**Product: buildable snow leopard robot toy**

**Who and why**
- Children from five up want to build a robot animal themselves, play with it by day and keep it lit by the bed at night.
- Our customer is a toy retail chain. It orders once a year, compares us with two rivals and expects a lower price at each renewal.

**What it does**
- The child pushes a big-headed leopard cub together without tools, from no more than 25 pieces, and connects no wires.
- Started by hand or by a clap, it moves forward at least 150 mm on a hard floor, then stops by itself.
- It has a night light whose colour the child can change. The light goes out within 30 minutes and lasts at least 20 evenings on one set of cells.
- The child can see what makes it move, and can pose the ears.

**Limits**
- Within 250 mm long, 180 mm wide and 230 mm high, with the ears in any position, for a bedside shelf.
- Under 500 g with cells.
- The movement runs on 3 V from ordinary household cells.

**Rough handling**
- 50 N pressed down on top of the head.
- 30 N on any control that the child works.
- A child may hold a leg while it runs, for as long as they like.

**Standards and surroundings**
- Indoor use, dry.
- EN 71-1 and EN IEC 62115. All cells sit behind covers that need a tool, and the cover screws stay with the covers.

**Volume and cost**
- 100,000 a year.
- Ex-works cost no more than €6.50, packed.

**Our means**
- We are an ordinary toy maker: assembly lines, toolroom, moulding hall, pad printing and spray booths.
- Regular suppliers cover electronics, die casting, metal pressing, turned parts, springs, textiles, blow moulding, packaging, motors and fasteners.

# The design

**What the brief comes down to**

Positions are (back from the front paw tips, up from the floor) in mm.

- *Head push.* 50 N on top of the head, 24 mm back, lands almost wholly on the front paws: 25 N each.
- *Held leg.* The drive must slip before anything breaks, then switch itself off.
- *Cost.* €6.50 leaves room for one motor and for simple moulds.
- *Tool-free building.* Whatever the child joins must push together. Whatever carries wires is finished at the factory.

**One motor, and where it goes**

| Question | Option | Outcome |
|---|---|---|
| Movement | a motor in each leg | four motors, four drivers and leads for the child to plug in: too dear, and wires cross joints |
| | **one motor, cranks and levers** | no steering, which nobody asked for |
| Motor position | across the body, with spur gears only | 25 mm body, 2.3 mm rear boss and 9 mm shaft need 36 mm; the gearbox is 23 mm wide inside |
| | **along the neck, 35° from level** | costs one crown gear |
| Light supply | from the 3 V cells | a lead into the head, and little voltage left for a blue LED |
| | **three LR44 cells in the head, 4.5 V** | a second cell door, but no lead |
| Shell joints | snap hooks | an undercut, and so a slide, at each hook |
| | **plain 4 mm pegs in sockets with two flats** | straight-pull tools; about 20 N each, to be tested |

The head is about a third of the mass and overhangs the front paws. The two AA cells therefore lie low in the belly, 68 to 124 mm back.

**From 9,600 rpm to a hop**

Three stages, 8:32, 10:40 and 10:45, give 72:1. The cranks turn at 133 rpm, so nine turns take 4 s.

- *Torque needed.* About 3.8 N of body sits some 50 mm ahead of the hips: 0.19 N m. The levers turn the hips at about 0.2 of crank speed, so the cranks need about 0.04 N m.
- *Torque available.* 0.7 mN m × 72 × 0.73 = 0.037 N m continuous. The need over a turn is estimated at 0.025 N m rms, with a peak of 0.05 N m.

Each crank has a 3 mm throw and works in the slot of a rocker, 15 mm from its pivot. The rocker swings 23° and moves its tip 6.8 mm. A bent link on that tip turns the thigh through a 20 mm arm, about 22°, and swings the front leg forward. With round holes at all three of the link's joints the linkage would lock, so the front leg's hole is a slot 1.6 mm longer than it is wide.

The body rears over the hips and the paws reach out. Saw teeth under the rear feet, at 4 mm pitch, slide forward and grip backward.

The toy is to rest at the end of the stroke, where the controller's program must stop the cranks. There the rocker's force points along the crank's radius, so a push on the head does not turn the gears.

**When a child holds a leg**

The output gear drives the shaft through face teeth with 45° flanks, held shut by an 8 N spring. Riding over, the spring gives about 9.6 N at a mean radius of 4.85 mm. That is 0.047 N m without friction and about 0.075 N m with a friction coefficient of 0.23. The controller is to cut the motor when no turn is counted for 2 s.

At 0.075 N m and mid-stroke a crank pin carries 75 / 3 = 25 N. A hard push on the head loads it more. 25 N at a paw, 28 mm ahead of the shoulder, puts 25 × 28 / 14 = 50 N on the link's front pin and about 40 N on the crank pin. This sizes the rockers and the crank shaft.

**Carrying the head and the front legs**

The head sits on two 7 mm pegs on each side of the neck, at (47, 102) and (66.5, 94). Under 50 N the front pair carries 50 × 42.5 / 19.5 = 109 N, or 55 N a peg. At the root of the cored peg that is 7 MPa. Gussets spread the load into the head's wall.

The middle of each paw stands about 20 mm outside the gearbox boss that carries its shoulder: 25 N × 20 mm = 500 N mm. On a 5 mm ABS post that is 41 MPa, at the material's limit. Both shoulders therefore share one 5 × 60 mm steel axle through the gearbox.

**Pieces, materials, processes**

| Pieces | Material | Process |
|---|---|---|
| Head, eyes, muzzle, nose stalk, tongue, belly, legs, tail, doors, knobs, lamp case | ABS | injection moulded |
| Gearbox halves, torso covers, ears, crest | clear tinted ABS | injection moulded |
| Pinion, middle gear, clutch dog, cranks, links | acetal | injection moulded |
| Crown and output gears, rockers, shoulder levers | PA6 | injection moulded |
| Sole pads | TPE | injection moulded |
| Crank shaft | S235 hexagon bar | sawn, turned |
| Cell contacts | nickel-plated steel strip | stamped |
| Clutch and cell springs | spring steel | coiled |
| Main board, lamp board | FR4 | etched, components placed |

At 100,000 a year moulding suits every plastic piece. Head, gearbox, covers and legs are split into halves, so that each draws sideways. Most shells have 1.5 mm walls with 1° of draft. Acetal meets nylon at every gear mesh and wherever crank, rocker, link and shoulder lever join, because unlike plastics wear each other less.

The clear covers show the levers at work. The clear crest spreads the lamp's light, and its crystals end in flats about 1.6 mm across instead of points.

**Bought parts and wiring**

We buy the 130-size motor, two slide switches, the tail and count switches, loudspeaker, microphone, steel pins, screws and E-clips. Four pairs of 26 AWG wire stay inside the body and end in a six-way and a two-way plug. The gearbox leads lie in loops, so it can be lifted 50 mm while still plugged in. The light has its own board, switch and cells.

**Building and repair**

The factory closes gearbox and belly, screws the front legs round their levers and fits the lamp under the crest. The child then handles 22 pieces: the finished body and the tail; rockers, links, front legs and covers; rear legs, in three pieces each; muzzle, crest and two head halves; ears. Each cover also keeps its rocker and front leg on, with 0.3 mm of end play. A coin in the rear seam opens the head. Each cell door has a tongue and one captive screw.

**Check against the brief**

| Target | Verdict |
|---|---|
| 25 pieces, no tools, no wires | met: 22; the push forces are to be tested with children |
| 150 mm a run | to be tested; nine hops of an estimated 25 mm make 225 mm |
| Hand or clap start, self-stop | to be tested; the controller's program is still to be written |
| Light out within 30 min, colour change | to be tested; planned for 20 min, program still to be written |
| 20 evenings | to be tested; 100 mAh at 6 mA for one colour gives about 17 h, or 50 evenings |
| Visible movement, posable ears | met: clear covers, ears turn on posts |
| 250 × 180 × 230 mm | met: about 217 × 150 × 200, and 209 high with the ears turned |
| 500 g | met: 373 g plus 46 g of AA cells |
| 3 V | met: two AA cells |
| 50 N on the head | to be tested; 7 MPa at the neck pegs, shells not worked out |
| 30 N on controls | missed at the tail's tip by the sum below; knobs to be tested |
| Held leg | to be tested, once the main board has its timer |
| EN 71-1, EN IEC 62115 | captive screws on both doors; the rest to be tested |
| €6.50 | not costed; parts, labour and packing must be added up before release; one motor and slide-free peg joints serve it |

Weak spots:

- The clutch relies on friction. Greased teeth could slip at 0.047 N m, below a hop's peak of 0.05 N m, so the gearbox must be assembled dry; acetal on nylon allows it, with more noise. Dry teeth with a friction coefficient of only 0.1 would slip at 0.047 × 1.1 / 0.9 = 0.057 N m, close to that estimated peak, so a full run without slipping is to be tested.
- On tired cells the motor stalls at about 0.08 N m, barely above the clutch. The 2 s cut-out must cover that case, since the 0.75 A resettable fuse may not trip at the current of about 1 A. If the program hung, the motor would heat up in a child's hands: a smaller fuse might not trip either, since the stall current falls as the cells run down. The main board therefore needs a timer, independent of the program, which is not in the design yet. It must hold the motor off from 8 s after each start, twice the length of a run, until the drive signal has stopped. By then 1 A at 2.6 V has put in 21 J, which warms the 17 g motor by about 3 K. The timer is to be tested with a leg held.
- 30 N at the foot of the tail's tuft can put about 35 MPa, and at its tip 35 × 39 / 27 = 51 MPa, into the finger that works the start switch: more than ABS bears. A sill in the belly shortens its lever after 0.5 mm of extra stroke, too late to rely on. Before release the finger must become springy enough to reach the sill without being overstressed; its shape and the load on the tail's pivot are to be worked out and tested. The model still has the stiffer finger.
- A hard motor start pulls the supply down, so the program is to ramp it over 0.3 s; this is to be tested on tired cells.
- The finished body is 98 mm across its hip posts, which calls for a deep carton.

design.py (build123d, millimetres) builds the pieces and their assembly, and ends with product, the parts list, where each made piece names the folder of its shop programs. Part 1 of 3:

FILE: design.py
"""Buildable snow leopard robot toy: one motor, two cranks and four levers make it hop."""

import functools
import math

from build123d import *

# x is the animal's left and y its rear, with y = 0 at the tips of the front paws. Left pieces are drawn, right ones mirrored.

WALL, RIB, DRAFT, RIB_DRAFT, SHUT = 1.5, 1.2, 1, 0.6, 3
PLAY, SLIP, PRESS = 0.25, 0.15, 0.08  # on the diameter: of a moulded pivot, a locating or glued peg, and a pressed or sprung seat
PILOT, CLEAR, BOSS, WELL = 2.3, 3.2, 5.4, 6.4  # for 2.9 mm tapping screws
SMALL_PILOT, SMALL_CLEAR, SMALL_BOSS = 1.7, 2.4, 4.2  # for 2.2 mm tapping screws
PEG, PEG_SOCKET, PEG_LONG = 4, 6.2, 4.5  # plain pegs join the shells: each spreads two flats in its socket, and holds about 20 N by friction
CAPTIVE_WAIST, CAPTIVE_LONG, CLIP_GROOVE, CLIP_D, CLIP_T = 3.5, 8, 1.5, 4, 0.4  # a cell door keeps its waisted screw by an E-clip (DIN 6799)

# Head. An outline is a row of (y, z, fullness of the flank)
HEAD_RIM = [(100, 134, 2.6), (82, 155, 2.7), (56, 167, 2.6), (29, 168, 2.3), (4, 164, 1.9), (-14, 153, 1.6), (-20.5, 133, 1.4), (-20.5, 108, 1.4),
            (-18, 85, 1.5), (-8, 67, 1.6), (14, 60, 2.2), (48, 55, 2.9), (82, 59, 3.1), (104, 79, 3), (109, 107, 2.7)]
HEAD_POLE, HEAD_HALF = (64, 106), 61.5
GUSSET_FROM, GUSSET_SLOPE, WEB_FROM = 34, 27, 45  # gussets spread a push on the head from the neck's pillars into the wall, and a web runs on to the crest's rib
HEAD_PEGS, COIN_SLOT = [(-9, 136), (3, 72), (84, 143), (101, 110)], (116, 130, 1.2)  # a coin in the rear seam parts the halves
HEAD_SLACK = 0.5  # its sockets are oblong, since its halves shrink unlike
JAW_NOTCH = [(46, 42), (56.5, 76.8), (125, 81), (125, 42)]  # the cheek's lower edge steps up over the shoulder
EYE_AT, EYE_TOE, EYE_RISE = (46.5, 16, 112.5), 33, 3  # the crown of its seat; how far it looks ahead of the side, and upward
EYE_BALL, EYE_THICK, EYE_SUNK, SOCKET_FLARE = 85, 1.1, 0.5, (12, 18)
EYE_RADII = [30, 30, 29.5, 29, 28.5, 29, 29.5, 27, 27.5, 29, 29.5, 30]  # every 30 degrees, from the rear over the top

# Muzzle, mouth and tongue: front outlines as (x, z, fullness)
MUZZLE_BASE, LIP_CLEFT = -3, (4, 0.9)  # half width and depth of the cleft under the nose
MUZZLE_STOPS, MUZZLE_STOP_FROM, MUZZLE_STOP_DEEP = (95, 111), 12, 9  # ribs of the head back its rim
LIP_RIM, LIP_POLE, LIP_LONG = [(0, 114, 3), (13, 112.5, 2.8), (21.5, 104, 2.7), (23.3, 95, 2.8), (19.5, 88, 3.3), (10, 86.5, 3.5), (0, 87, 3.5)], (0, 101), 32
BRIDGE_RIM, BRIDGE_POLE, BRIDGE_LONG = [(0, 125, 5), (10.5, 121.5, 3), (19.3, 110, 2.3), (18, 99, 2), (0, 94, 2.5)], (0, 109), 24
NOSE_RIM, NOSE_POLE, NOSE_BASE, NOSE_LONG = [(0, 114, 5), (7, 113.8, 5), (10.8, 109.5, 4.5), (7.8, 101.5, 4.5), (0, 97.5, 4.5)], (0, 106.5), -17, 20.5
FANG_TIP, FANG_WIDE, FANG_THICK, FANG_HIGH = (14.3, -18.5, 81), 10, 5.8, 12
MOUTH = [(0, 92), (12, 92), (17.5, 89), (17.5, 83), (14, 77), (7, 73.8), (0, 73)]
TONGUE_RIM = [(0, -18.5, 2.6), (7.2, -17, 2.6), (12, -11, 2.6), (12.5, -3, 2.4), (9, 4, 2.4), (0, 6, 2.4)]  # (x, y, fullness)
TONGUE_LOW, TONGUE_HIGH, TONGUE_PEG = 76.8, 6.5, (5.5, -7)

# Ear: its outline as (across, along the post, fullness), from the foot of the post; its rim is flat
EAR_FOOT, EAR_WAY, EAR_FACE = (27.8, 56.4, 165.5), (0.4, 0.26, 0.88), (0.38, -0.92, 0.1)
EAR_RIM = [(0, -25, 3), (-14, -19, 3), (-19.8, -1, 3), (-11.5, 18, 4.5), (-2.5, 32.5, 5), (11, 41.5, 4.5), (24, 34, 3.4), (29.5, 17, 2.6), (29.5, -1, 2.4), (21, -19, 2.6)]
EAR_POLE, EAR_DEEP, EAR_WALL, EAR_AHEAD = (2, 6), 12.5, 1.7, 9
EAR_ROLL = [0, 1.5, 2.2, 1.2, 2.2, 1.8, 0.2, 0, 0, 0]  # how much thicker the rim is at each row
EAR_BASE = [(-30, -2.7), (-17, -2.7), (-9, 3.3), (9, 3.3), (22, -0.2), (26, 0), (28.5, 1.6), (30.5, 5.5), (36, 5.5)]
EAR_BOSS_D, EAR_BOSS_H, EAR_TURN = 30, 2.6, (-13, 165)  # the ear turns until it meets the crest
POST_HEAD, POST_WAIST, POST_LONG, EAR_SOCKET, EAR_FLANGE = 10, 9, 17, 13.4, 19
POST_SLOT, RIDGE = 1.6, 1.6  # the pockets that core out the post, and the ridge behind the ear
# A lip on two flat arms snaps under the post's head (0.8 of lift, 1.5 % of strain), rubs on its waist and clicks onto a flat; its window and slit
CATCH_WIDE, CATCH_TOP, CATCH_ROOT, CATCH_SLIT, CATCH_BACK, CATCH_HALF = 3.2, 7.9, 20, (3.3, 4.4), 6.2, 5.3
CATCH_PRESS, CATCH_REST = 0.3, 0.04  # how far the waist bends it, and the flat

# Crest: its crystals as (x, y, height of the point, radius, turn), the outer ones on both sides
CRYSTALS = [(0, -7, 184, 5.6, 5), (0, 2, 191, 5.8, 20), (0, 11, 192, 5.6, 8), (0, 20, 187, 5.6, 25), (0, 29, 191, 5.8, 12), (0, 38, 191, 5.6, 22), (0, 47, 186, 5.6, 4), (0, 55, 181, 5, 15),
            (5, -7.5, 180, 4.4, 40), (6.3, -1, 185, 4.9, 14), (6.3, 7.5, 188, 5.2, 27), (6.3, 16, 185, 5.2, 3), (6.3, 24.5, 189, 5.2, 19), (6.3, 33, 186, 5.2, 44),
            (6.3, 41.5, 187, 5.2, 9), (6.3, 50.5, 181, 4.8, 57)]
CRYSTAL_POINT, CRYSTAL_WALL = 6, 1.5
CREST_ENDS, CREST_HALF, CREST_BASE = (-14, 63), 12, 149
PLINTH_TOP = [(-16, 153.5), (-5, 158), (8, 164), (24, 167), (44, 167.5), (65, 164)]
FLANGE_ENDS, FLANGE_HALF, CREST_RIBS = (0, 52), 17.5, (6, 47)

# Night light: three cells (IEC LR44) in a case under a board, whose tail carries the lamp's own switch
LAMP_Y, LAMP_SCREW, LAMP_GAP, BOARD_T = 26, 14.5, 5.5, 1.2
LAMP_BOARD, LAMP_TAIL, LAMP_SWITCH_Y = (36, 30), (18, 50), 71
LR44_D, LR44_H, LAMP_TONGUE, LAMP_BOSS = 11.6, 5.4, 6, 6.6

# Torso cover
TORSO_RIM = [(100, 91, 3), (70, 89, 2.6), (40, 77, 2.3), (21, 55, 2.5), (28, 32, 2.3), (55, 16, 3), (95, 12, 3.6), (136, 18, 3.8), (157, 40, 3.8), (152, 65, 3.1), (131, 84, 2.7)]
TORSO_POLE, TORSO_HALF = (80, 48), 37
HAUNCH_AT, HAUNCH_BALL = (32.3, 104, 36), 60  # the floor of the dish in which the thigh lies
# Its lower edge, in straight runs
HEM = [(12, 51.5), (25, 52), (32, 55), (37, 56.3), (42, 56.3), (47, 54), (52, 50), (60.5, 41), (65.5, 30), (68.5, 25.5), (73, 23.5), (100, 22.5), (128, 24.3), (137, 27.5), (147, 32.5), (170, 32.5)]
COVER_PEG, COVER_POST = (140, 68), (65.5, 74)
COVER_SEAT = 0.1  # it can be pressed this much further, onto its post's shoulder and the tip of the rocker's post, and leaves the levers free
GUIDE_RADIUS, GUIDE_ARC = 18.8, (-14, 36)  # a curved rib inside it, which backs the shoulder lever

# Front leg, in the plane of its seam: rows of (front edge back and up, rear edge back and up, outer and inner half width); the seam is flat
PAW_TIP, LEG_TOE = (49.5, 0, 0), 31
LEG_ROWS = [(0, 0, 45, 0, 25, 18), (2.5, 8, 46, 3, 24.5, 17.8), (6, 15, 47, 5.5, 23.5, 17), (13, 21.5, 48.5, 10, 21.8, 15.5), (23, 32, 50.5, 18, 19, 13.8), (33.5, 45, 52, 27.5, 15.5, 12)]
COLLAR_ROWS = [(33.5, 39.5, 46.5, 27, 12.5, 9.2), (37.5, 44.5, 51, 31, 12, 9), (41, 47.5, 54, 35, 11, 8)]
CLAW_WIDE, CLAW_HIGH, PAW_CREASE, CUFF_ROUND = 6.6, 10, 2, 1.4  # the crease runs along that row
PAW_CLAWS = [(30, 15, 0.9), (63, 9, 1.5)]  # degrees round the sole from its tip, the lean of the wall there, and how proud it stands
LEG_SCREWS = [(25.5, 13, 9), (45, 21.5, 6.4)]  # back, up, diameter of the well
LEG_RIB_Z = LEG_SCREWS[1][1]  # a rib in each shell grips the neck of the shoulder lever's root

# Rear leg
THIGH_SEAM, THIGH_OUT, THIGH_IN, SHIN_OUT = 46.5, 16, 13, 17.5
THIGH_RIM, THIGH_POLE = [(103, 61, 1.8), (89, 55, 1.8), (80.5, 40, 1.6), (80.5, 22, 1.4), (87, 8, 1.4), (104, 8, 1.8), (121.5, 14.5, 2.7), (128.5, 33, 2.4), (121, 53, 2)], (104, 34)
SHIN_RIM, SHIN_POLE = [(92, 48, 3), (83.5, 42, 3.5), (81, 28, 4), (84.5, 14.5, 4), (93, 10, 4), (101, 22, 3), (100, 39, 3)], (90, 28)
THIGH_PEGS, ANKLE_PEGS = [(104, 52), (119, 44)], [(92, 21), (104, 21)]
FOOT_TIP, FOOT_TOE, FOOT_LONG, FOOT_HALF = (63.8, 63.5), 27, 58, 21.5
FOOT_ROWS = [(0.8, 0, 0), (10, 1.6, 1.8), (12.8, 5.2, 4.5), (15, 10.5, 3)]  # height, how far in from the sole's outline, and how much further on the inner side
FOOT_CLAWS, FOOT_CLAW_PROUD = [(19, 8.4), (53, CLAW_WIDE)], 1.5  # degrees round the sole, and width
ANKLE_T, SOLE_T, SOLE_STUDS, STUD_PRESS, TREAD = 2.6, 2, (-15, 15), 0.4, 4
HUB_X, HUB_WAIST = (22.7, 39), 35.5
HIP_JAWS, HIP_LIP, HIP_TIP = (37.2, 46.2), 0.4, 49.2  # four jaws of the hub click into the post's groove: about 12 N on and 32 N off

# Tail: rows of (inner edge y, z, outer edge y, z, half width)
TAIL_ROWS = [(159, 52, 159, 41.5, 5), (161, 53.5, 168, 41.5, 6.3), (162.5, 56, 177, 48, 7.3), (163, 60, 179, 59, 7.8), (161, 66, 175, 69.75, 7.2)]
TAIL_PEG, TAIL_ROOT, TAIL_SPIGOT = (170, 55), 3.2, 9.4
TAIL_LIFT, FINGER_Z, TAIL_SILL = 8, 45.7, 44.45  # its swing until the button bottoms, its finger's underside, and a sill 0.5 of stroke further on, which takes a rough pull
TUFT_TILT, TUFT_ROWS, TUFT_LOCKS = 15, [(0, 7.9), (4, 7.8), (9, 6.8), (14, 4.2), (17, 1.2)], 7  # (height, radius)
TUFT_GROOVE, TUFT_COLLAR = 0.11, (17.2, 2.8)  # depth as a share of the radius; diameter and height

# Linkage, as (y, z)
CRANK_AT, ROCKER_AT, ROCKER_TIP = (114, 69.5), (99, 69.5), (82, 69)
SHOULDER_AT, FRONT_PIN, HIP_AT, REAR_PIN, TAIL_AT = (52, 54), (66, 56.5), (115, 33), (96, 40), (151.5, 47)
THROW, PIN_D, POST_D, HIP_D, HIP_SWING, ROCKER_WIDE, HEEL_R = 3, 4, 5, 7, 22.5, 9, 2
HEEL_LEAD = 1.5, 2.4  # run and rise of the bevel that presses the count lever down while the rocker is pushed on
CRANK_X, ROCKER_X, LINK_X, TAB_X = (13.3, 16.3), (16.7, 19.5), (22.6, 25.4), (25.8, 28.3)  # the layers outward from the gearbox
TAB = [(46.5, 39.7), (60, 45), (72, 50), (72, 63.5), (49, 59.5), (44, 48)]
# The shoulder lever is a channel from its hub to the collar; its root then leans outward along the leg's seam to a neck
AXLE_D, AXLE_LONG, AXLE_BOSS, AXLE_GRIP, SHOULDER_HUB, SHOULDER_X = 5, 60, 7.6, 3.5, 10.8, (21, 29.6)
ROOT_WAY, ROOT_WIDE, ROOT_STRAIGHT, ROOT_BEND, ROOT_NECK_Y, ROOT_NECK, ROOT_SHOULDER, ROOT_FLANGE = 230, 10.4, 16, 41.3, 26.5, (4, 6.6), 1.5, 2.6

# Belly: plan outlines of rim and floor as (x, y), and the fullness between them
BELLY_TOP, BELLY_LOW, BELLY_HALF = 50, 17, 22
BELLY_ROWS = [(0, 23.5, 0, 57, 1.7), (9, 25.5, 5, 57.5, 1.7), (15.5, 31.5, 10, 58.5, 1.7), (18, 42, 14, 60, 2.2), (20, 53, 17, 63.5, 3.2), (21.7, 66, 18.6, 70, 5),
              (22, 82, 18.8, 82, 6), (22, 100, 18.8, 100, 6), (21.9, 118, 18.8, 118, 6), (20.8, 133, 17.5, 131, 5), (14, 144, 11, 136.5, 4), (0, 146.5, 0, 138, 4)]
SCOOP_AT, SCOOP_SIZE, SCOOP_DEEP = 38, (20, 12), 0.2  # it clears the front leg
KNOB_Z, KNOB_D, KNOB_TIP, KNOB_TRAVEL, SWITCH_Y = 40.4, 7.2, 19.5, 4, 43
BAY_FRONT, BAY_HALF, BAY_TOP, CELL_X, CELL_Z, CELL_LONG = 68, 15, 33.8, 7.4, 26.3, 50.3  # two AA cells (IEC LR6)
DOOR_SCREW_Y, DOOR_TONGUE = 130, 8
BOARD_LOW, BOARD_ENDS, BOARD_HALF, BOARD_SCREWS = 37.8, (52, 143), 13, [(-9.2, 56), (-8, 131)]
MIC_AT, MIC_PORT = (6.5, 56), 2  # the microphone hangs under the board, over a duct through the belly's floor
PLUG_Y, PLUG_PITCH, PLUG_HIGH, DRIVE_PLUG_X, POWER_PLUG_X = 62.5, 2, 6, 4.5, -8.5  # upright JST PH headers, one of six ways and one of two
WIRE_HOLE, LOOP_LANE, LOOP_Y, LOOP_Z = (57, 73), -6, 88, 48.5  # the gearbox's leads lie in loops over the board, so that it lifts 50 mm while plugged in
DECK_SCREW_X, DECK_SCREW_Y, TACT_Y = 16.2, (59.5, 130.5), 138.5

# Gearbox with neck, and the drive in it
BOX_HALF = 13
BOX_OUTLINE = [(31, 50.4), (129, 50.4), (129, 75), (121, 84), (94, 84), (53, 114.5), (38, 114.5), (38, 84), (31, 64)]
BOX_SCREWS, NECK_PEGS, NECK_PEG_D, NECK_PEG_LONG = [(123.6, 56), (76, 58), (45, 90)], [(47, 102), (66.5, 94)], 7, 7
STALK_Z, STALK_D, STALK_ROOT, STALK_TIP = 106, 10.5, 41.4, -22
SPEAKER_AT, COUNT_AT = (47, 68.5), (112.4, 53.5)
MODULE, BACKLASH, SHIFT = 0.5, 0.08, 0.4
MOTOR_TEETH, CROWN_TEETH, STEP_TEETH, WHEEL_TEETH, OUTPUT_TEETH = 8, 32, 10, 40, 45
MOTOR_SLOPE, MOTOR_FRONT, PINION_FROM, TRAIN_DROP = 35, 13.5, 3.2, (23, 25)  # degrees by which the middle gear lies under its neighbours
GEAR_PIN, GEAR_PIN_LONG, SHAFT_AF, SHAFT_LONG, JOURNAL_D, JOURNAL_END = 2, 24, 3, 30, 7, 9
SHAFT_GROOVES, GROOVE_WIDE, GROOVE_D, SHAFT_LEAD = (1.8, 3.8), 1, 2.8, 0.5  # from each end; the crank's acetal sets into them
CRANK_D, DOG_D, DOG_TEETH, DOG_HIGH, GATE_RIB = 13, 13, 6, 1, 3.9
CROWN_X, WHEEL_X, OUTPUT_X, DOG_X = (-9, -4.2, 6), (-8.3, -7.9, -4.9, 3), (-1.6, 0, 1.4, 7.4), (-4.2, -2.6)  # the faces of each gear along x
CROWN_FACE, CROWN_PLAY, CROWN_SEAT, END_PLAY = (7.8, 9.05), 0.06, 0.03, 0.2  # radii of its teeth; the play of its bore, and at the face onto which the mesh thrusts it
CLUTCH_SPRING = {"wire": 0.6, "outer": 7, "active_coils": 3.5, "free_length": 14.7}  # 8 N, and 9.6 on the dog's tips: the gear rides off at 0.075 N m

# Cell contacts of both bays: flat plates that lie on the end walls, with a coil spring on each minus plate
CONTACT_T, CONTACT_WIDE, CONTACT_DROP, LUG, LUG_LONG, LUG_HOLE = 0.3, 7.4, BOARD_LOW - CELL_Z, 0.9, 2.4, 1.2
PLUS_LUGS, MINUS_LUGS = [0], [-2.2, 2.2]  # they differ, so that each plate fits its own pole only
CELL_SPRING, CELL_SPRING_LONG = {"wire": 0.5, "outer": 5, "active_coils": 4, "free_length": 8.2}, 5.2  # 5 N, and 3 on the shortest cells
BAY_ENDS = BAY_FRONT, BAY_FRONT + CELL_LONG + CELL_SPRING_LONG + 2 * CONTACT_T

# Bought units, in their usual catalogue sizes
MOTOR_D, MOTOR_FLATS, MOTOR_LONG, MOTOR_CAP, MOTOR_TABS, MOTOR_SHAFT, MOTOR_SHAFT_LONG = 20.1, 15.1, 25, 5, 3, 2, 9
MOTOR_BOSS, MOTOR_BOSS_HIGH, MOTOR_REAR_BOSS, MOTOR_REAR_HIGH = 6.15, 1.6, 10, 2.3
SWITCH_L, SWITCH_W, SWITCH_H, SWITCH_PINS, LEVER = 12.7, 6.9, 8, 4.7, (4, 3, 4)
TACT_W, TACT_BODY, TACT_HIGH, TACT_BUTTON, TACT_PINS, TACT_TRAVEL = 6, 3.5, 5, 3.5, (6.5, 4.5), 0.25
COUNT_SIZE, COUNT_BELOW, COUNT_HOLES, COUNT_PINS, COUNT_HINGE, COUNT_LEVER, COUNT_LIFT = (12.8, 6.5, 5.8), 1.5, 6.5, 5.08, (-5.4, 5.3), (10.8, 3.2, 0.3), 12.5
SPEAKER_D, SPEAKER_H, MIC_D, MIC_H, MIC_PINS = 20, 4, 6, 2.7, 2.54


# ---------------------------------------------------------------- sculpted skins
def lean(degrees):
    return math.tan(math.radians(degrees))


def fade(t):
    """1 up to t = 0, falling smoothly to 0 at t = 1."""
    t = min(max(t, 0), 1)
    return 1 - t * t * (3 - 2 * t)


def both_sides(half):
    """A whole outline from its half, which starts and ends on the centre line."""
    return [*half, *((-row[0], *row[1:]) for row in half[-2:0:-1])]


def around(rows, count):
    """Points at even steps on the closed curve through the rows: the middle one of five laps."""
    laps = Edge.make_spline([Vector(row) for row in (*rows * 5, rows[0])])
    return [laps @ ((2 + k / count) / 5) for k in range(count)]


def cyclic(values, place):
    """The value at that place on a smooth closed curve through the values, which stand one apart."""
    a, b, c, d = (values[(math.floor(place) + k) % len(values)] for k in (-1, 0, 1, 2))
    t = place % 1
    return b + t * (c - a + t * (2 * a - 5 * b + 4 * c - d + t * (3 * (b - c) + d - a))) / 2


def dome(plane, rim, pole, height, count=32, levels=14, draft=DRAFT):
    """Rings of a dome on the plane. rim: (u, v, fullness), 2 for an ellipse and more for a fuller flank; pole: (u, v) of its crown."""
    rings, outline = [], around(rim, count)
    for level in range(levels + 1):
        rise, ring = math.sin(math.radians(88 * level / levels)), []
        for u, v, full in outline:
            ray = Vector(u - pole[0], v - pole[1])
            share = math.sqrt(1 - rise**full) * (1 - lean(draft) * rise * height / ray.length)
            ring.append(plane.from_local_coords(Vector(*pole, rise * height) + ray * share))
        rings.append(ring)
    return rings


def middle(ring):
    return sum(ring, Vector()) / len(ring)


def facing(ring):
    centre = middle(ring)
    return sum(((a - centre).cross(b - centre) for a, b in zip(ring, ring[1:] + ring[:1])), Vector()).normalized()


def inset(rings, wall, past=1.0):
    """The rings a wall's thickness further in; the first lies past the open end."""
    up = facing(rings[0])
    hand = math.copysign(1, up.dot(middle(rings[-1]) - middle(rings[0])))
    moved = []
    for level, ring in enumerate(rings):
        below, above, row = rings[max(level - 1, 0)], rings[min(level + 1, len(rings) - 1)], []
        for k, point in enumerate(ring):
            out = (ring[(k + 1) % len(ring)] - ring[k - 1]).cross(above[k] - below[k]).normalized() * hand
            row.append(point - out * wall if level else point - (out - up * out.dot(up)) * wall - up * hand * past)
        moved.append(row)
    return moved


def loop(points):
    return Wire([Edge.make_spline(points, periodic=True, parameters=list(range(len(points) + 1)))])


def skin(rings):
    """The smooth solid through the rings."""
    centre, up = middle(rings[-1]), facing(rings[-1])
    crown = [point - up * (point - centre).dot(up) for point in rings[-1]]
    return Solid.make_loft([loop(ring) for ring in (*rings[:-1], crown)])


def eased(rows, count):
    """Rows at even steps, on curves through the given ones that never overshoot."""
    steps = [math.dist(a, b) for a, b in zip(rows, rows[1:])]
    rates = [[(v - u) / h for u, v in zip(a, b)] for a, b, h in zip(rows, rows[1:], steps)]
    slopes = [rates[0], *([2 * p * q / (p + q) if p * q > 0 else 0 for p, q in zip(a, b)] for a, b in zip(rates, rates[1:])), rates[-1]]
    out = []
    for i in range(count):
        s, k = i * sum(steps) / (count - 1), 0
        while k < len(steps) - 1 and s > steps[k]:
            s, k = s - steps[k], k + 1
        t, h = s / steps[k], steps[k]
        out.append([(1 + 2 * t) * (1 - t) ** 2 * a + t * (1 - t) ** 2 * h * p + t * t * (3 - 2 * t) * b + t * t * (t - 1) * h * q
                    for a, b, p, q in zip(rows[k], rows[k + 1], slopes[k], slopes[k + 1])])
    return out


def half_limb(plane, rows, side, wall=0.0, count=16, crease=None):
    """Half of a limb, on one side of the plane. rows: (u, v of one edge, u, v of the other, half width). With a wall: the room inside. It may kink at one row."""
    kink = count // 4
    rows = eased(rows[:crease + 1], kink + 1) + eased(rows[crease:], count - kink)[1:] if crease else eased(rows, count)
    way = lambda a, b: Vector(b[0] + b[2] - a[0] - a[2], b[1] + b[3] - a[1] - a[3]).normalized()
    sections = []
    for k, (u0, v0, u1, v1, wide) in enumerate(rows):
        end = 1 - 2 * k / (count - 1)  # the end faces lean in, for draft
        across = Vector(u1 - u0, v1 - v0).normalized()
        onward = Vector(-across.Y, across.X) * math.copysign(1, Vector(-across.Y, across.X).dot(way(rows[max(k - 1, 0)], rows[min(k + 1, count - 1)])))
        centre = Vector(u0 + u1, v0 + v1) / 2 + onward * wall * end
        long, out = math.dist((u0, v0), (u1, v1)) / 2 - wall * 1.1, Vector(0, 0, side) + onward * lean(DRAFT) * end
        turns = [math.pi * j / 10 for j in range(11)]
        arc = [centre + across * (long - lean(DRAFT) * wide * math.sin(t)) * math.cos(t) + out * ((wide - wall + bool(wall) / 2) * math.sin(t) - bool(wall) / 2) for t in turns]
        arc = [plane.from_local_coords(point) for point in arc]
        sections.append(Wire([Edge.make_spline(arc, parameters=list(range(11))), Edge.make_line(arc[-1], arc[0])]))
    return Solid.make_loft(sections[:kink + 1]).fuse(Solid.make_loft(sections[kink:])) if crease else Solid.make_loft(sections)


# ---------------------------------------------------------------- drafted features
def post(start, way, d, long, draft=0.0):
    """A round pin, boss or hole, d across at its start; a positive draft widens it along its way."""
    base = Plane(start, z_dir=way)
    return Solid.make_cone(d / 2, d / 2 + long * lean(draft), long, base) if draft else Solid.make_cylinder(d / 2, long, base)


def lateral(at, x0, x1, d, draft=0.0):
    """A post along x at (y, z), d across at x0."""
    return post((x0, *at), (x1 - x0, 0, 0), d, abs(x1 - x0), draft)


def upright(at, z0, z1, d, draft=0.0):
    """A post along z at (x, y), d across at z0."""
    return post((*at, z0), (0, 0, z1 - z0), d, abs(z1 - z0), draft)


def led_in(pin, way):
    """The pin with a chamfer on the end that points that way."""
    return pin.chamfer(0.4, None, [pin.edges().filter_by(GeomType.CIRCLE).sort_by(Axis((0, 0, 0), way))[-1]])


def grown(outline, by):
    """The outline moved outward."""
    points = [Vector(*tuple(p)[:2]) for p in outline]
    hand, out = math.copysign(1, facing(points).Z), []
    for before, point, after in zip(points[-1:] + points, points, points[1:] + points[:1]):
        a, b = (point - before).normalized(), (after - point).normalized()
        out.append(point + Vector(a.Y + b.Y, -a.X - b.X) * (hand * by / (1 + a.dot(b))))
    return out


def prism(plane, outline, start, end, draft=0.0, radius=0.0, smooth=False):
    """The outline drawn from start to end over the plane; a positive draft widens it on the way."""
    wires = []
    for height, by in ((start, 0), (end, abs(end - start) * lean(draft))):
        points = [plane.from_local_coords(p + Vector(0, 0, height)) for p in grown(outline, by)]
        wire = loop(points) if smooth else Wire.make_polygon(points)
        wires.append(Face(wire).fillet_2d(radius, wire.vertices()).outer_wire() if radius else wire)
    return Solid.make_loft(wires, ruled=True) if draft else Solid.extrude(Face(wires[0]), plane.z_dir * (end - start))


def oblong(u0, u1, v0, v1):
    return [(u0, v0), (u1, v0), (u1, v1), (u0, v1)]


def block(x0, x1, y0, y1, z0, z1):
    return Solid.make_box(x1 - x0, y1 - y0, z1 - z0, Plane((x0, y0, z0)))


def within(shape, *features):
    """The features as far as they lie inside the shape."""
    return [solid for feature in features for solid in (feature & shape).solids()]


def towards(at, degrees, far):
    return at[0] + far * math.cos(math.radians(degrees)), at[1] + far * math.sin(math.radians(degrees))


def bearing(a, b):
    return math.degrees(math.atan2(b[1] - a[1], b[0] - a[0]))


def turned(frame, profile):
    """A profile of (radius, height), turned about the frame's z."""
    return frame * Solid.revolve(Face(Wire.make_polygon([(r, 0, z) for r, z in profile])), 360, Axis.Z)


def mouth(at, x, way=1):
    """The frame of a socket that lies along x at (y, z); its z points in."""
    return Plane((x, *at), x_dir=(0, 0, 1), z_dir=(way, 0, 0))


def peg(frame, d, long):
    """A drafted pin, d across at the mouth of its socket, from its tip back so far."""
    tip = frame.origin + frame.z_dir * PEG_LONG
    return led_in(post(tip, -frame.z_dir, d - 2 * PEG_LONG * lean(RIB_DRAFT), long, RIB_DRAFT), frame.z_dir)


def grip_bore(frame, d, long=50, slack=0.0):
    """A socket's bore, drafted like its peg; the peg bears on its two flats and makes the tube a little oval. Its slack lies along the frame's x."""
    flat = (d - PRESS) / 2
    return post(frame.origin, frame.z_dir, d + PRESS + slack, long, -RIB_DRAFT) & prism(frame, oblong(-d, d, -flat, flat), 0, long, -RIB_DRAFT)


def other_side(part):
    return mirror(part, about=Plane.YZ)


# ---------------------------------------------------------------- head
SIDE, FRONT, PLAN = Plane.YZ, Plane.XZ, Plane.XY
EYE_WAY = Vector(1, 0, 0).rotate(Axis.Y, -EYE_RISE).rotate(Axis.Z, -EYE_TOE)
EYE_FRAME = Plane(EYE_AT, x_dir=Vector(0, 0, 1).cross(EYE_WAY), z_dir=EYE_WAY)
EAR_AXIS = Axis(EAR_FOOT, EAR_WAY)
EAR_ACROSS = Vector(EAR_WAY).cross(Vector(EAR_FACE)).normalized()
EAR_FRAME = Plane(EAR_FOOT, x_dir=EAR_ACROSS, z_dir=EAR_ACROSS.cross(Vector(EAR_WAY)))  # y along the post, z out of the hollow
POST_FRAME = Plane(EAR_FOOT, x_dir=(0, EAR_WAY[2], -EAR_WAY[1]), z_dir=(1, 0, 0))  # the post as seen along x
POST_WEB = Plane(EAR_FOOT, x_dir=POST_FRAME.x_dir, z_dir=POST_FRAME.x_dir.cross(EAR_AXIS.direction))
LAMP_TOP = CREST_BASE - LAMP_GAP
LAMP_UNDER = LAMP_TOP - BOARD_T
LR44_Z = LAMP_UNDER - CONTACT_DROP
LAMP_LOW, LAMP_CEILING = LR44_Z - LR44_D / 2 - 0.1, LR44_Z + LR44_D / 2 + 0.1
LAMP_BAY = [LAMP_Y + way * (1.5 * LR44_H + CELL_SPRING_LONG / 2 + CONTACT_T) for way in (-1, 1)]
LAMP_DOOR_AT = 0, LAMP_BAY[1] + LAMP_BOSS / 2 + 0.6


def eye_radius(angle):
    return cyclic(EYE_RADII, math.degrees(angle) / 30)


def eye_sag(radius):
    return math.sqrt(EYE_BALL**2 - radius**2) - EYE_BALL


def eye_ball(over):
    """The cap of the ball on which the eye lies, so much over its seat."""
    reach = max(EYE_RADII) + 14
    with BuildPart() as cap:
        with BuildSketch(Plane.XZ):
            with BuildLine():
                edge = CenterArc((0, -EYE_BALL), EYE_BALL + over, 90, -math.degrees(math.asin(reach / EYE_BALL)))
                Polyline(edge @ 1, (reach, -16), (0, -16), edge @ 0)
            make_face()
        revolve(axis=Axis.Z)
    return cap.part


def eye_cone(gap, flare):
    """The eye's outline, so much larger on its seat, and flaring outward."""
    turns = [k * math.pi / 12 for k in range(24)]
    reach = lambda a, z: eye_radius(a) + gap + (z - eye_sag(eye_radius(a))) * lean(flare)
    return Solid.make_loft([loop([Vector(reach(a, z) * math.cos(a), reach(a, z) * math.sin(a), z) for a in turns]) for z in (-9, 3)], ruled=True)


@functools.cache
def head_rings():
    """The head's dome, dished round the eye and swelling under the ear."""
    def sculpt(point):
        x, y, z = EYE_FRAME.to_local_coords(point)
        radius, angle = math.hypot(x, y), math.atan2(y, x)
        flare = SOCKET_FLARE[0] + (SOCKET_FLARE[1] - SOCKET_FLARE[0]) * math.sin(angle / 2) ** 2  # behind the eye, and ahead of it
        if z > -30 and (dish := fade((radius - eye_radius(angle) - 0.5) / flare)):
            point += EYE_WAY * dish * (eye_sag(radius) + EYE_SUNK - z)
        return point + EAR_AXIS.direction * EAR_BOSS_H * fade((point - Vector(EAR_FOOT)).length / EAR_BOSS_D * 3 - 0.5)

    rings = [[sculpt(point) for point in ring] for ring in dome(SIDE, HEAD_RIM, HEAD_POLE, HEAD_HALF, 64, 26)]
    for inner, outer in zip(rings[13::-1], rings[14:0:-1]):  # the swelling runs on to the seam, so that the mould draws
        for k, (point, beyond) in enumerate(zip(inner, outer)):
            if beyond.Z > EAR_FOOT[2] - 9:
                inner[k] = Vector(point.X, point.Y, max(point.Z, beyond.Z + (beyond.X - point.X) * lean(2)))
    return rings


@functools.cache
def head_skin(wall=0.0):
    return skin(inset(head_rings(), wall) if wall else head_rings())


@functools.cache
def muzzle_skins(wall=0.0):
    """The upper lip and the bridge of the nose."""
    base = FRONT.offset(-MUZZLE_BASE)
    def cleft(point):
        ahead, inward = (MUZZLE_BASE - point.Y) / LIP_LONG, Vector(0, MUZZLE_BASE, LIP_POLE[1]) - point
        return point + inward.normalized() * LIP_CLEFT[1] * fade(abs(point.X) / LIP_CLEFT[0]) * fade(1 - 1.5 * ahead) * fade((point.Z - LIP_POLE[1] + 8) / 6)

    lip = [[cleft(point) for point in ring] for ring in dome(base, both_sides(LIP_RIM), LIP_POLE, LIP_LONG)]
    domes = lip, dome(base, both_sides(BRIDGE_RIM), BRIDGE_POLE, BRIDGE_LONG)
    return [skin(inset(rings, wall, past if wall > 0 else past / 20) if wall else rings) for rings, past in zip(domes, (1, 1.5))]


@functools.cache
def nose_skin(wall=0.0):
    rings = dome(FRONT.offset(-NOSE_BASE), both_sides(NOSE_RIM), NOSE_POLE, NOSE_LONG, 28, 14)
    return skin(inset(rings, wall) if wall else rings)


@functools.cache
def torso_dome(wall=0.0, draft=DRAFT):
    rings = dome(SIDE, TORSO_RIM, TORSO_POLE, TORSO_HALF, 40, 16, draft)
    return skin(inset(rings, wall) if wall else rings)


@functools.cache
def torso_skin(wall=0.0):
    x, y, z = HAUNCH_AT
    return torso_dome(wall).cut(Pos(x + HAUNCH_BALL, y, z) * Solid.make_sphere(HAUNCH_BALL + wall))


def crest_outline(gap=0.0, step=30):
    """The plinth of the crest in plan."""
    front, rear, half = CREST_ENDS[0] + CREST_HALF, CREST_ENDS[1] - CREST_HALF, CREST_HALF + gap
    flank = [(half, front + (rear - front) * k / 8) for k in range(1, 8)]
    return [*(towards((0, front), a, half) for a in range(180, 361, step)), *flank, *(towards((0, rear), a, half) for a in range(0, 181, step)), *((-x, y) for x, y in flank[::-1])]


@functools.cache
def head_openings():
    """For muzzle, mouth, crest, neck, the lamp's knob and a coin."""
    # Where steel shuts on steel, in mouth and crown, the edge runs in short flats
    mouth = prism(FRONT, around(both_sides(MOUTH), 47), 4, 40)
    crest = prism(PLAN, crest_outline(0.45, 12), CREST_BASE + 1, 185)
    notch = prism(SIDE, JAW_NOTCH, -2, 70, -SHUT, radius=7)
    half, reach = KNOB_D / 2 + 0.6, (KNOB_D + KNOB_TRAVEL) / 2 + 0.6
    knob = [(-reach, LAMP_SWITCH_Y - half - 0.7), (reach, LAMP_SWITCH_Y - half), (reach, LAMP_SWITCH_Y + half), (-reach, LAMP_SWITCH_Y + half + 0.7)]
    coin = prism(SIDE, oblong(100, 115, *COIN_SLOT[:2]), -1, COIN_SLOT[2], -SHUT)
    return [*muzzle_skins(-0.35), mouth, crest, torso_dome(-1.5, SHUT), notch, prism(PLAN, knob, CREST_BASE + 5, 170, radius=KNOB_D / 2), coin]


def ear_post():
    """A headed post, cored from both sides down to a web."""
    head, waist = POST_HEAD / 2, POST_WAIST / 2
    with BuildPart() as ear_post:
        add(turned(Plane(EAR_FOOT, z_dir=EAR_WAY), [(0, -4), (head, -4), (head, 3.3), (waist, 4), (waist, CATCH_TOP), (head, CATCH_TOP + head - waist),
                                                    (head, POST_LONG - 2.8), (head - 1.3, POST_LONG), (0, POST_LONG)]))
        flat = waist - CATCH_PRESS + CATCH_REST  # the lip rests on it while the ear faces ahead
        add(EAR_FRAME * prism(SIDE, [(3.7, waist + 0.2), (4.4, flat), (CATCH_TOP, flat), (CATCH_TOP + 1, flat + 1)], -2.6, 2.6), mode=Mode.SUBTRACT)
        for side, low in ((1, 0.6), (-1, RIDGE + 1.2)):
            floor = oblong(-POST_SLOT / 2, POST_SLOT / 2, low, POST_LONG + 8)
            ends = [Wire.make_polygon([POST_WEB.from_local_coords(p + Vector(0, 0, side * WALL / 2)) + Vector(side * out, 0, 0) for p in grown(floor, out * lean(DRAFT))]) for out in (0, 9)]
            add(Solid.make_loft(ends, ruled=True), mode=Mode.SUBTRACT)
    return ear_post.part


def post_shadow(low):
    """The room between the seam and an ear's post, from that height up; the ridge under it lets the mould draw."""
    def section(x):
        half, floor, top = POST_HEAD / 2 + 0.7 - x * lean(SHUT), low + (x - 4) * lean(RIB_DRAFT), 24 - x * lean(SHUT)
        return Wire.make_polygon([POST_FRAME.from_local_coords((u, v, x)) for u, v in ((-half, floor - half / 12), (half, floor + half / 12), (half, top), (-half, top))])

    room = Solid.make_loft([section(12), section(-30)], ruled=True)
    return room.split(POST_WEB, Keep.BOTTOM)


def pillar_gusset(y, z):
    def section(x):
        thick, high = 0.5 + (x - GUSSET_FROM) * lean(RIB_DRAFT), NECK_PEG_D / 2 + RIB + (x - GUSSET_FROM) * lean(GUSSET_SLOPE)
        return Wire.make_polygon([(x, *corner) for corner in oblong(y - thick, y + thick, z - high, z + high)])

    return Solid.make_loft([section(GUSSET_FROM), section(66)], ruled=True)


@functools.cache
def head_shell():
    """What both halves share."""
    rib = lambda y0, y1, z0, z1, start: prism(SIDE, oblong(y0, y1, z0, z1), start, 60, RIB_DRAFT)
    ribs = [*(rib(y - RIB / 2, y + RIB / 2, CREST_BASE - 3.2, 175, CREST_HALF + 0.6) for y in CREST_RIBS),
            rib(CREST_RIBS[1] - RIB / 2, CREST_RIBS[1] + RIB / 2, NECK_PEGS[0][1] + NECK_PEG_D, CREST_BASE, WEB_FROM),
            rib(LAMP_SWITCH_Y - RIB / 2, LAMP_SWITCH_Y + RIB / 2, LAMP_UNDER - 3.5, 175, SWITCH_L / 2 + 0.5),
            *(rib(MUZZLE_BASE + 0.25, MUZZLE_BASE + MUZZLE_STOP_DEEP, z - RIB / 2, z + RIB / 2, MUZZLE_STOP_FROM) for z in MUZZLE_STOPS)]
    with BuildPart() as shell:
        add(head_skin())
        add(post_shadow(-6) & block(0, 70, 0, 100, 100, 200))
        add(post_shadow(RIDGE), mode=Mode.SUBTRACT)
        add(ear_post())
        add(head_skin(WALL), mode=Mode.SUBTRACT)
        add(EYE_FRAME * (eye_cone(0.15, 40) - eye_ball(0)), mode=Mode.SUBTRACT)
        add(within(head_skin(1), *ribs))
        add(block(0, FLANGE_HALF + 0.15, *FLANGE_ENDS, CREST_BASE - 0.05, CREST_BASE + WALL + 0.05), mode=Mode.SUBTRACT)  # slots for the crest's flange
        add(block(0, LAMP_TAIL[0] / 2 + 0.3, LAMP_SWITCH_Y - 2, LAMP_SWITCH_Y + 2, LAMP_UNDER - 0.25, LAMP_TOP + 0.25), mode=Mode.SUBTRACT)  # and for the lamp board's tail
        for at in NECK_PEGS:  # pillars that sit on the neck's pegs
            add(within(head_skin(1), lateral(at, BOX_HALF + 0.1, 66, NECK_PEG_D + 2 * RIB, RIB_DRAFT).fuse(pillar_gusset(*at))))
            add(within(head_skin(WALL + 0.1), lateral(at, BOX_HALF, 66, NECK_PEG_D + SLIP, -RIB_DRAFT)), mode=Mode.SUBTRACT)
    return shell.part


def rooted(features, seam, way, fill):
    """The features from the wall of a shell that lies that way from the seam; they may stand past the seam."""
    outside = block(*sorted((seam, seam + way * 70)), -50, 200, 0, 200) - fill
    return [min((feature - outside).solids(), key=lambda solid: abs(solid.center().X - seam)) for feature in features]


def sockets(places, seam, fill, room, start=0.1, slack=0.0):
    """Tubes that grip the other shell's pegs, with their mouths so far inside the seam: (what is added, what is cored out). Their slack points to their middle."""
    mouths = [mouth(at, seam + start) for at in places]
    if slack:
        centre = middle([frame.origin for frame in mouths])
        mouths = [Plane(frame.origin, x_dir=centre - frame.origin, z_dir=frame.z_dir) for frame in mouths]
    return (rooted([lateral(at, seam + start, seam + 60, PEG_SOCKET + slack / 2, RIB_DRAFT) for at in places], seam, 1, fill),
            rooted([grip_bore(frame, PEG, slack=slack) for frame in mouths], seam, 1, room))


def pegs(places, seam, way, fill, start=0.1):
    """Pins for those sockets, on a shell that lies that way from the seam."""
    return rooted([peg(mouth(at, seam - way * start, -way), PEG, 65) for at in places], seam, way, fill)


@functools.cache
def head_blank(with_pegs):
    with BuildPart() as half:
        add(head_shell())
        if with_pegs:
            add(pegs(HEAD_PEGS, 0, 1, head_skin(1)))
        else:
            tubes, holes = sockets(HEAD_PEGS, 0, head_skin(1), head_skin(WALL + 0.1), slack=HEAD_SLACK)
            add(tubes)
            for hole in holes:
                add(hole, mode=Mode.SUBTRACT)
    return half.part


def opened(blank, openings):
    with BuildPart() as piece:
        add(blank)
        for opening in openings:
            add(opening, mode=Mode.SUBTRACT)
    return piece.part


def make_head_left():
    return opened(head_blank(False), head_openings())


def make_head_right():
    return other_side(opened(head_blank(True), head_openings()))


@functools.cache
def make_eye_left():
    """A shallow lens; its iris is printed."""
    with BuildPart() as eye:
        add(eye_cone(0, 0))
        add(eye_ball(EYE_THICK + 0.05), mode=Mode.INTERSECT)
        add(eye_ball(0.05), mode=Mode.SUBTRACT)
    return eye.part


def make_eye_right():
    return other_side(make_eye_left())


def tongue_holes():
    return [upright((side * TONGUE_PEG[0], TONGUE_PEG[1]), TONGUE_LOW, TONGUE_LOW + TONGUE_HIGH + 7, PEG + SLIP) for side in (1, -1)]


@functools.cache
def muzzle_blank():
    x, y, z = FANG_TIP
    fang = [(towards((0, 0), a, 1)[0] * FANG_WIDE / 2, towards((0, 0), a, 1)[1] * FANG_THICK / 2, 2.1) for a in range(0, 360, 45)]
    with BuildPart() as muzzle:
        add(muzzle_skins())
        add(nose_skin())
        for side in (1, -1):
            add(skin(dome(Plane((side * x, y, z + FANG_HIGH), x_dir=(side, 1, 0)), fang, (0, 0), -FANG_HIGH, 12, 8)))
        add(muzzle_skins(WALL), mode=Mode.SUBTRACT)
        add(nose_skin(WALL), mode=Mode.SUBTRACT)
        add(peg(Plane((0, STALK_TIP, STALK_Z), z_dir=(0, 1, 0)), PEG, STALK_TIP + PEG_LONG - NOSE_BASE + NOSE_LONG - 1.2))  # it enters the stalk
        fins = prism(FRONT, oblong(-PEG_SOCKET / 2, PEG_SOCKET / 2, STALK_Z - RIB / 2, STALK_Z + RIB / 2), -STALK_TIP, NOSE_LONG - NOSE_BASE, RIB_DRAFT)
        add(within(nose_skin(0.8), fins))  # they seat on the stalk's tip
    return muzzle.part


def make_muzzle():
    return opened(muzzle_blank(), tongue_holes())


@functools.cache
def tongue_skin(wall=0.0):
    """A dome with a furrow along its middle; with a wall, the hollow under it."""
    furrow = lambda p: p - Vector(0, 0, 0.2 * (p.Z - TONGUE_LOW) * fade(abs(p.X) / 4) * (not wall))
    rim = [(point.X, point.Y, row[2]) for point, row in zip(grown(both_sides(TONGUE_RIM), -wall), both_sides(TONGUE_RIM))]
    rings = dome(PLAN.offset(TONGUE_LOW - bool(wall) / 2), rim, (0, -3), TONGUE_HIGH - wall, 40, 12)
    return skin([[furrow(point) for point in ring] for ring in rings])


def make_tongue():
    with BuildPart() as tongue:
        add(tongue_skin())
        for side in (1, -1):  # pegs
            add(upright((side * TONGUE_PEG[0], TONGUE_PEG[1]), TONGUE_LOW + 3, TONGUE_LOW + TONGUE_HIGH + 6, PEG + SLIP, -RIB_DRAFT))
        chamfer(tongue.edges().group_by(Axis.Z)[-1], 0.4)
        add(tongue_skin(2.4), mode=Mode.SUBTRACT)
    return tongue.part


@functools.cache
def ear_skin(wall=0.0):
    """With a wall, the hollow; its rim is drawn in along the rolled edge."""
    pole = Vector(EAR_POLE)
    drawn_in = lambda point, by: point + (pole - point).normalized() * by * wall / EAR_WALL
    rim = [(*tuple(drawn_in(Vector(u, v), roll))[:2], full) for (u, v, full), roll in zip(EAR_RIM, EAR_ROLL)]
    rings = dome(PLAN.offset(EAR_AHEAD), rim, EAR_POLE, -EAR_DEEP, 40, 14)
    return skin(inset(rings, wall) if wall else rings)


def ear_base():
    return prism(PLAN, [*EAR_BASE, (EAR_BASE[-1][0], -30), (EAR_BASE[0][0], -30)], EAR_AHEAD + 4, -12, -SHUT)


def ear_bore():
    """It is open downward and grooved by the lip; a slit frees the lip's side of the socket, which springs and draws the other side onto the post."""
    face = POST_WAIST / 2 - CATCH_PRESS
    lip = prism(SIDE, [(CATCH_TOP - 5.4, POST_HEAD / 2 + 0.6), (CATCH_TOP - 2.2, face), (30, face), (30, POST_HEAD / 2 + 0.6)], -CATCH_WIDE / 2, CATCH_WIDE / 2)
    slit = prism(FRONT, oblong(-CATCH_HALF - 1, CATCH_HALF + 1, *CATCH_SLIT), -CATCH_ROOT, 50, RIB_DRAFT)
    slit = slit.fillet(0.5, slit.edges().filter_by(Axis.X).group_by(Axis.Y)[-1])
    return post((0, CATCH_ROOT + 0.5, SLIP / 2), (0, -1, 0), POST_HEAD + SLIP - 0.1, 65.5, 0.5).fuse(slit).cut(lip)

def ear_window():
    window = prism(PLAN, oblong(-CATCH_WIDE / 2 - 0.02, CATCH_WIDE / 2 + 0.02, CATCH_TOP, CATCH_ROOT + 0.5), POST_WAIST / 2 - CATCH_PRESS, EAR_AHEAD, DRAFT)
    return window.fillet(1.2, window.edges().filter_by(lambda edge: edge.center().Y > CATCH_ROOT and edge.bounding_box().size.Z > 1))


@functools.cache
def ear_blank():
    with BuildPart() as ear:
        add(ear_skin())
        add(ear_skin(EAR_WALL), mode=Mode.SUBTRACT)
        r = EAR_SOCKET / 2
        with BuildSketch():
            Polygon((0, 0), (r, 0), (r, CATCH_ROOT), (r - 2, CATCH_ROOT + 2), (0, CATCH_ROOT + 2), align=None)
        revolve(axis=Axis.Y)
        flare = turned(Plane((0, 0, 0), z_dir=(0, 1, 0)), [(0, 0), (EAR_FLANGE / 2, 0), (EAR_FLANGE / 2, 3.6), (r - 0.3, 7), (0, 7)])
        add(flare.split(PLAN.offset(CATCH_SLIT[0] - 0.8), Keep.BOTTOM))
        add(prism(PLAN, oblong(-r + 2, r - 2, CATCH_TOP + 0.6, CATCH_ROOT + 2.5), CATCH_BACK, EAR_SOCKET / 2 + 0.2), mode=Mode.SUBTRACT)  # the arms' flat back
    return ear.part


@functools.cache
def make_ear_left():
    return opened(ear_blank(), [ear_base(), ear_bore(), ear_window()])


def make_ear_right():
    return other_side(make_ear_left())


def crystal(x, y, top, radius, turn, wall=0.0):
    """A six-sided column with a slanted point; with a wall, its core."""
    corner = lambda r, z, shift=0: Wire.make_polygon([(*towards((x, y + shift), turn + a, r), z) for a in range(0, 360, 60)])
    low, shoulder, radius = CREST_BASE + (0.5 if wall else 1), top - CRYSTAL_POINT - wall / 2, radius - wall
    return Solid.make_loft([corner(radius, low), corner(radius - (shoulder - low) * lean(RIB_DRAFT), shoulder), corner(0.8, top - 1.6 * wall, turn % 3 - 1)], ruled=True)


def crystals(wall=0.0):
    return [crystal(side * x, y, top + 2 * (side < 0), radius, turn + 17 * (side < 0), wall) for x, y, top, radius, turn in CRYSTALS for side in ((1, -1) if x else (1,))]


def plinth(wall=0.0):
    """The crest's foot, whose top follows the crown of the head; with a wall, the room under it."""
    top = [(y, z - wall) for y, z in PLINTH_TOP]
    with BuildPart() as plinth:
        add(prism(PLAN, crest_outline(-wall), CREST_BASE - bool(wall), 170, -RIB_DRAFT, smooth=True))
        with BuildSketch(SIDE):
            with BuildLine():
                Spline(*top)
                Polyline(top[-1], (top[-1][0], 175), (top[0][0], 175), top[0])
            make_face()
        extrude(amount=20, both=True, mode=Mode.SUBTRACT)
    return plinth.part


def make_crest():
    with BuildPart() as crest:
        add(plinth())
        add(crystals())
        add(prism(PLAN, oblong(-FLANGE_HALF, FLANGE_HALF, *FLANGE_ENDS), CREST_BASE, CREST_BASE + WALL, radius=2))
        add(plinth(CRYSTAL_WALL), mode=Mode.SUBTRACT)
        add(crystals(CRYSTAL_WALL), mode=Mode.SUBTRACT)
        for side in (1, -1):  # bosses for the lamp
            add(upright((side * LAMP_SCREW, LAMP_Y), CREST_BASE + 0.3, LAMP_TOP, SMALL_BOSS + 0.2, -RIB_DRAFT))
            add(upright((side * LAMP_SCREW, LAMP_Y), LAMP_TOP, CREST_BASE + WALL, SMALL_PILOT), mode=Mode.SUBTRACT)
    return crest.part


# ---------------------------------------------------------------- legs and tail
LEG_FRAME = Location(PAW_TIP, (0, 0, LEG_TOE))  # y along the leg's seam, x outward
FOOT_FRAME = Location((*FOOT_TIP, 0), (0, 0, FOOT_TOE)) * Pos(0, FOOT_LONG / 2)
TAIL_END = (TAIL_ROWS[-1][0] + TAIL_ROWS[-1][2]) / 2, (TAIL_ROWS[-1][1] + TAIL_ROWS[-1][3]) / 2
TUFT_FRAME = Location((0, *TAIL_END), (TUFT_TILT, 0, 0))
ANKLE_TOP = FOOT_ROWS[-1][0]
THIGH_JOINS = (THIGH_PEGS, 0.1), (ANKLE_PEGS, ANKLE_T + 0.15)  # and where their sockets begin


def in_leg(shape):
    """From the product's frame into the front leg's."""
    return LEG_FRAME.inverse() * shape


@functools.cache
def leg_skins(side, wall=0.0):
    """Paw and shin, and the collar over them; side 1 is the outer shell."""
    wide = lambda rows: [(*row[:4], row[4 if side > 0 else 5]) for row in rows]
    skins = half_limb(SIDE, wide(LEG_ROWS), side, wall, 20, PAW_CREASE), half_limb(SIDE, wide(COLLAR_ROWS), side, wall, 4)
    rim = lambda solid: solid.edges().filter_by(lambda edge: abs((edge @ 0.5).X) > 5).sort_by(Axis.Z)[-1]
    return skins if wall else [solid.fillet(CUFF_ROUND, [rim(solid)]) for solid in skins]


def claw(at, out, slope, proud, low, wide=CLAW_WIDE):
    """A rounded rib that stands on the sole's edge at that point and leans back with the wall."""
    radius = (wide**2 / 4 + proud**2) / (2 * proud)
    with BuildPart() as claw:
        with BuildSketch(Plane.XZ):
            with BuildLine():
                side = Line((radius, -3), (radius, CLAW_HIGH - wide / 2))
                crown = TangentArc(side @ 1, (0, CLAW_HIGH - wide / 2 + radius), tangent=(0, 1))
                Polyline(crown @ 1, (0, -3), side @ 0)
            make_face()
        revolve(axis=Axis.Z)
    stand = Plane((*at, 0), x_dir=(-out[0], -out[1], 0)) * Rot(0, slope, 0) * Pos(radius - proud, 0, 0)
    return (stand * claw.part).split(low, Keep.TOP)


def on_oval(half, long, degrees):
    """A point so far round an oval from its front, and the way out from it."""
    s, c = math.sin(math.radians(degrees)), math.cos(math.radians(degrees))
    return (half * s, -long * c), tuple(Vector(long * s, -half * c).normalized())[:2]


def leg_wells(grow=0.0):
    return [lateral((y, z), -1 - WALL + grow, -30, WELL + 2 * grow, math.degrees(math.atan((d - WELL) / 30)) + DRAFT) for y, z, d in LEG_SCREWS]


def lever_notches(side):
    """The room in a shell's collar and rib, in which the leg's screws clamp the shoulder lever."""
    pull = Vector(side, 0, 0)
    return [Solid.extrude(face, -pull * 30) for face in in_leg(lever_root()).faces().filter_by(lambda face: face.normal_at().dot(pull) > 0.05)]


def leg_shell(side):
    half, long = LEG_ROWS[0][4 if side > 0 else 5], LEG_ROWS[0][2] / 2
    sole = Plane((0, 0, 0.05), z_dir=(-side * lean(DRAFT), 0, 1))
    with BuildPart() as shell:
        add(leg_skins(side))
        for degrees, slope, proud in PAW_CLAWS:
            (x, y), out = on_oval(half, long, side * degrees)
            add(claw((x, y + long), out, slope, proud, sole) & block(*sorted((side * 0.5, side * 40)), -9, 60, 0, 30))
        add(leg_skins(side, WALL), mode=Mode.SUBTRACT)
        add(within(leg_skins(side, 0.8)[0], prism(SIDE, oblong(0, LEG_SCREWS[1][0], LEG_RIB_Z - RIB / 2, LEG_RIB_Z + RIB / 2), side * 0.05, side * 30, RIB_DRAFT)))
        for notch in lever_notches(side):
            add(notch, mode=Mode.SUBTRACT)
    return shell.part


def on_root(along, behind):
    """A point so far down the shoulder lever from its pivot, and so far behind its middle."""
    return towards(towards(SHOULDER_AT, ROOT_WAY, along), ROOT_WAY + 90, behind)


def inside_of(x, past_seam):
    """All that lies inside a face of the lever: it runs at x, and from the bend on leans out to so far past the leg's seam at the neck."""
    slope = (PAW_TIP[0] - ROOT_NECK_Y * lean(LEG_TOE) + past_seam - x) / (ROOT_BEND - ROOT_NECK_Y)
    return prism(PLAN, [(0, 100), (x, 100), (x, ROOT_BEND), (x + slope * (ROOT_BEND + 10), -10), (0, -10)], -20, 100)


@functools.cache
def lever_root():
    """The bar from the pivot into the leg; its neck lies in the leg's rib."""
    neck, foot, gap = ROOT_NECK[1] / 2, ROOT_NECK[1] / 2 + ROOT_SHOULDER, RIB / 2 + 0.05
    edge = lambda way: [on_root(0, way * ROOT_WIDE / 2), on_root(ROOT_STRAIGHT, way * ROOT_WIDE / 2),
                        *((ROOT_NECK_Y + way * half, LEG_RIB_Z + up) for half, up in ((foot, gap + 1.5 * (way < 0)), *[(foot, gap)] * (way < 0), (neck, gap), (neck, -gap), (foot, -gap), (foot, -gap - 2.5)))]
    with BuildPart() as root:
        add(prism(SIDE, edge(-1) + edge(1)[::-1], 39, SHOULDER_X[0] - 1, -RIB_DRAFT))
        add(inside_of(TAB_X[1], ROOT_NECK[0] / 2), mode=Mode.INTERSECT)
        add(inside_of(SHOULDER_X[0] + 0.3, -ROOT_NECK[0] / 2), mode=Mode.SUBTRACT)
    return root.part


@functools.cache
def make_shoulder_lever_left():
    """The link's pin works in the slot of its tab."""
    hollow = ROOT_WIDE / 2 - ROOT_FLANGE
    channel = [on_root(SHOULDER_HUB / 2 - 0.2, -hollow), on_root(ROOT_STRAIGHT, -hollow), on_root(32, -1.3), on_root(32, 0.7), on_root(ROOT_STRAIGHT, hollow), on_root(SHOULDER_HUB / 2 - 0.2, hollow)]
    with BuildPart() as lever:
        with BuildSketch(SIDE.offset(TAB_X[0])) as tab:
            Polygon(*TAB, align=None)
            fillet(tab.vertices().sort_by(Axis.Y)[-3:], 5.5)
            with Locations(Location(FRONT_PIN, bearing(SHOULDER_AT, FRONT_PIN))):
                SlotCenterToCenter(1.6, PIN_D + PLAY, mode=Mode.SUBTRACT)
        extrude(amount=TAB_X[1] - TAB_X[0], dir=(1, 0, 0))
        add(lever_root())
        add(lateral(SHOULDER_AT, TAB_X[1], SHOULDER_X[0], SHOULDER_HUB, -RIB_DRAFT))
        add(lateral(SHOULDER_AT, TAB_X[1], SHOULDER_X[1], AXLE_BOSS))
        add(prism(SIDE, channel, 39, SHOULDER_X[0] - 1, RIB_DRAFT, radius=0.6) & inside_of(TAB_X[0], -0.5), mode=Mode.SUBTRACT)
        add(lateral(SHOULDER_AT, *SHOULDER_X, AXLE_D + SLIP), mode=Mode.SUBTRACT)
    return lever.part


def make_shoulder_lever_right():
    return other_side(make_shoulder_lever_left())


@functools.cache
def make_front_outer_left():
    with BuildPart() as shell:
        add(leg_shell(1))
        for y, z, _ in LEG_SCREWS:
            add(within(leg_skins(1, 0.8)[0], lateral((y, z), 0, 30, BOSS, RIB_DRAFT)))
            add(lateral((y, z), -1, 0, BOSS))
            add(within(leg_skins(1, WALL + 0.1)[0], lateral((y, z), 0, 30, PILOT, -0.5)), mode=Mode.SUBTRACT)
            add(lateral((y, z), -1, 1, PILOT), mode=Mode.SUBTRACT)
    return shell.part


@functools.cache
def make_front_inner_left():
    with BuildPart() as shell:
        add(leg_shell(-1))
        for y, z, d in LEG_SCREWS:
            add(within(leg_skins(-1, 0.8)[0], lateral((y, z), -0.1, -30, WELL + 2 * RIB, math.degrees(math.atan((d - WELL) / 30)) + DRAFT)))
            add(lateral((y, z), 0, -1, BOSS + 0.1), mode=Mode.SUBTRACT)
            add(lateral((y, z), 0, -4, CLEAR), mode=Mode.SUBTRACT)
        add(leg_wells(), mode=Mode.SUBTRACT)
    return shell.part


def make_front_outer_right():
    return other_side(make_front_outer_left())


def make_front_inner_right():
    return other_side(make_front_inner_left())


@functools.cache
def thigh_skins(side, wall=0.0):
    """The haunch and, on the outer shell (side 1), the shin that lies against it."""
    seam = SIDE.offset(THIGH_SEAM)
    domes = [dome(seam, THIGH_RIM, THIGH_POLE, THIGH_OUT if side > 0 else -THIGH_IN, 36, 14), *[dome(seam, SHIN_RIM, SHIN_POLE, SHIN_OUT, 28, 14)] * (side > 0)]
    return [skin(inset(rings, wall, past) if wall else rings) for rings, past in zip(domes, (1, 1.5))]


@functools.cache
def thigh_body(side, wall):
    return functools.reduce(Solid.fuse, thigh_skins(side, wall))


def ankle_cut(side):
    """The thigh is open where it sits on the foot."""
    return prism(SIDE, oblong(60, 140, -5, ANKLE_TOP + 1.1), THIGH_SEAM - side * 2, THIGH_SEAM + side * 24, -SHUT)


@functools.cache
def thigh_outer_blank():
    fill, room = thigh_body(1, 0.8), thigh_body(1, WALL + 0.1)
    with BuildPart() as shell:
        add(thigh_skins(1))
        add(thigh_skins(1, WALL), mode=Mode.SUBTRACT)
        for places, start in THIGH_JOINS:
            tubes, holes = sockets(places, THIGH_SEAM, fill, room, start)
            add(tubes)
            for hole in holes:
                add(hole, mode=Mode.SUBTRACT)
    return shell.part
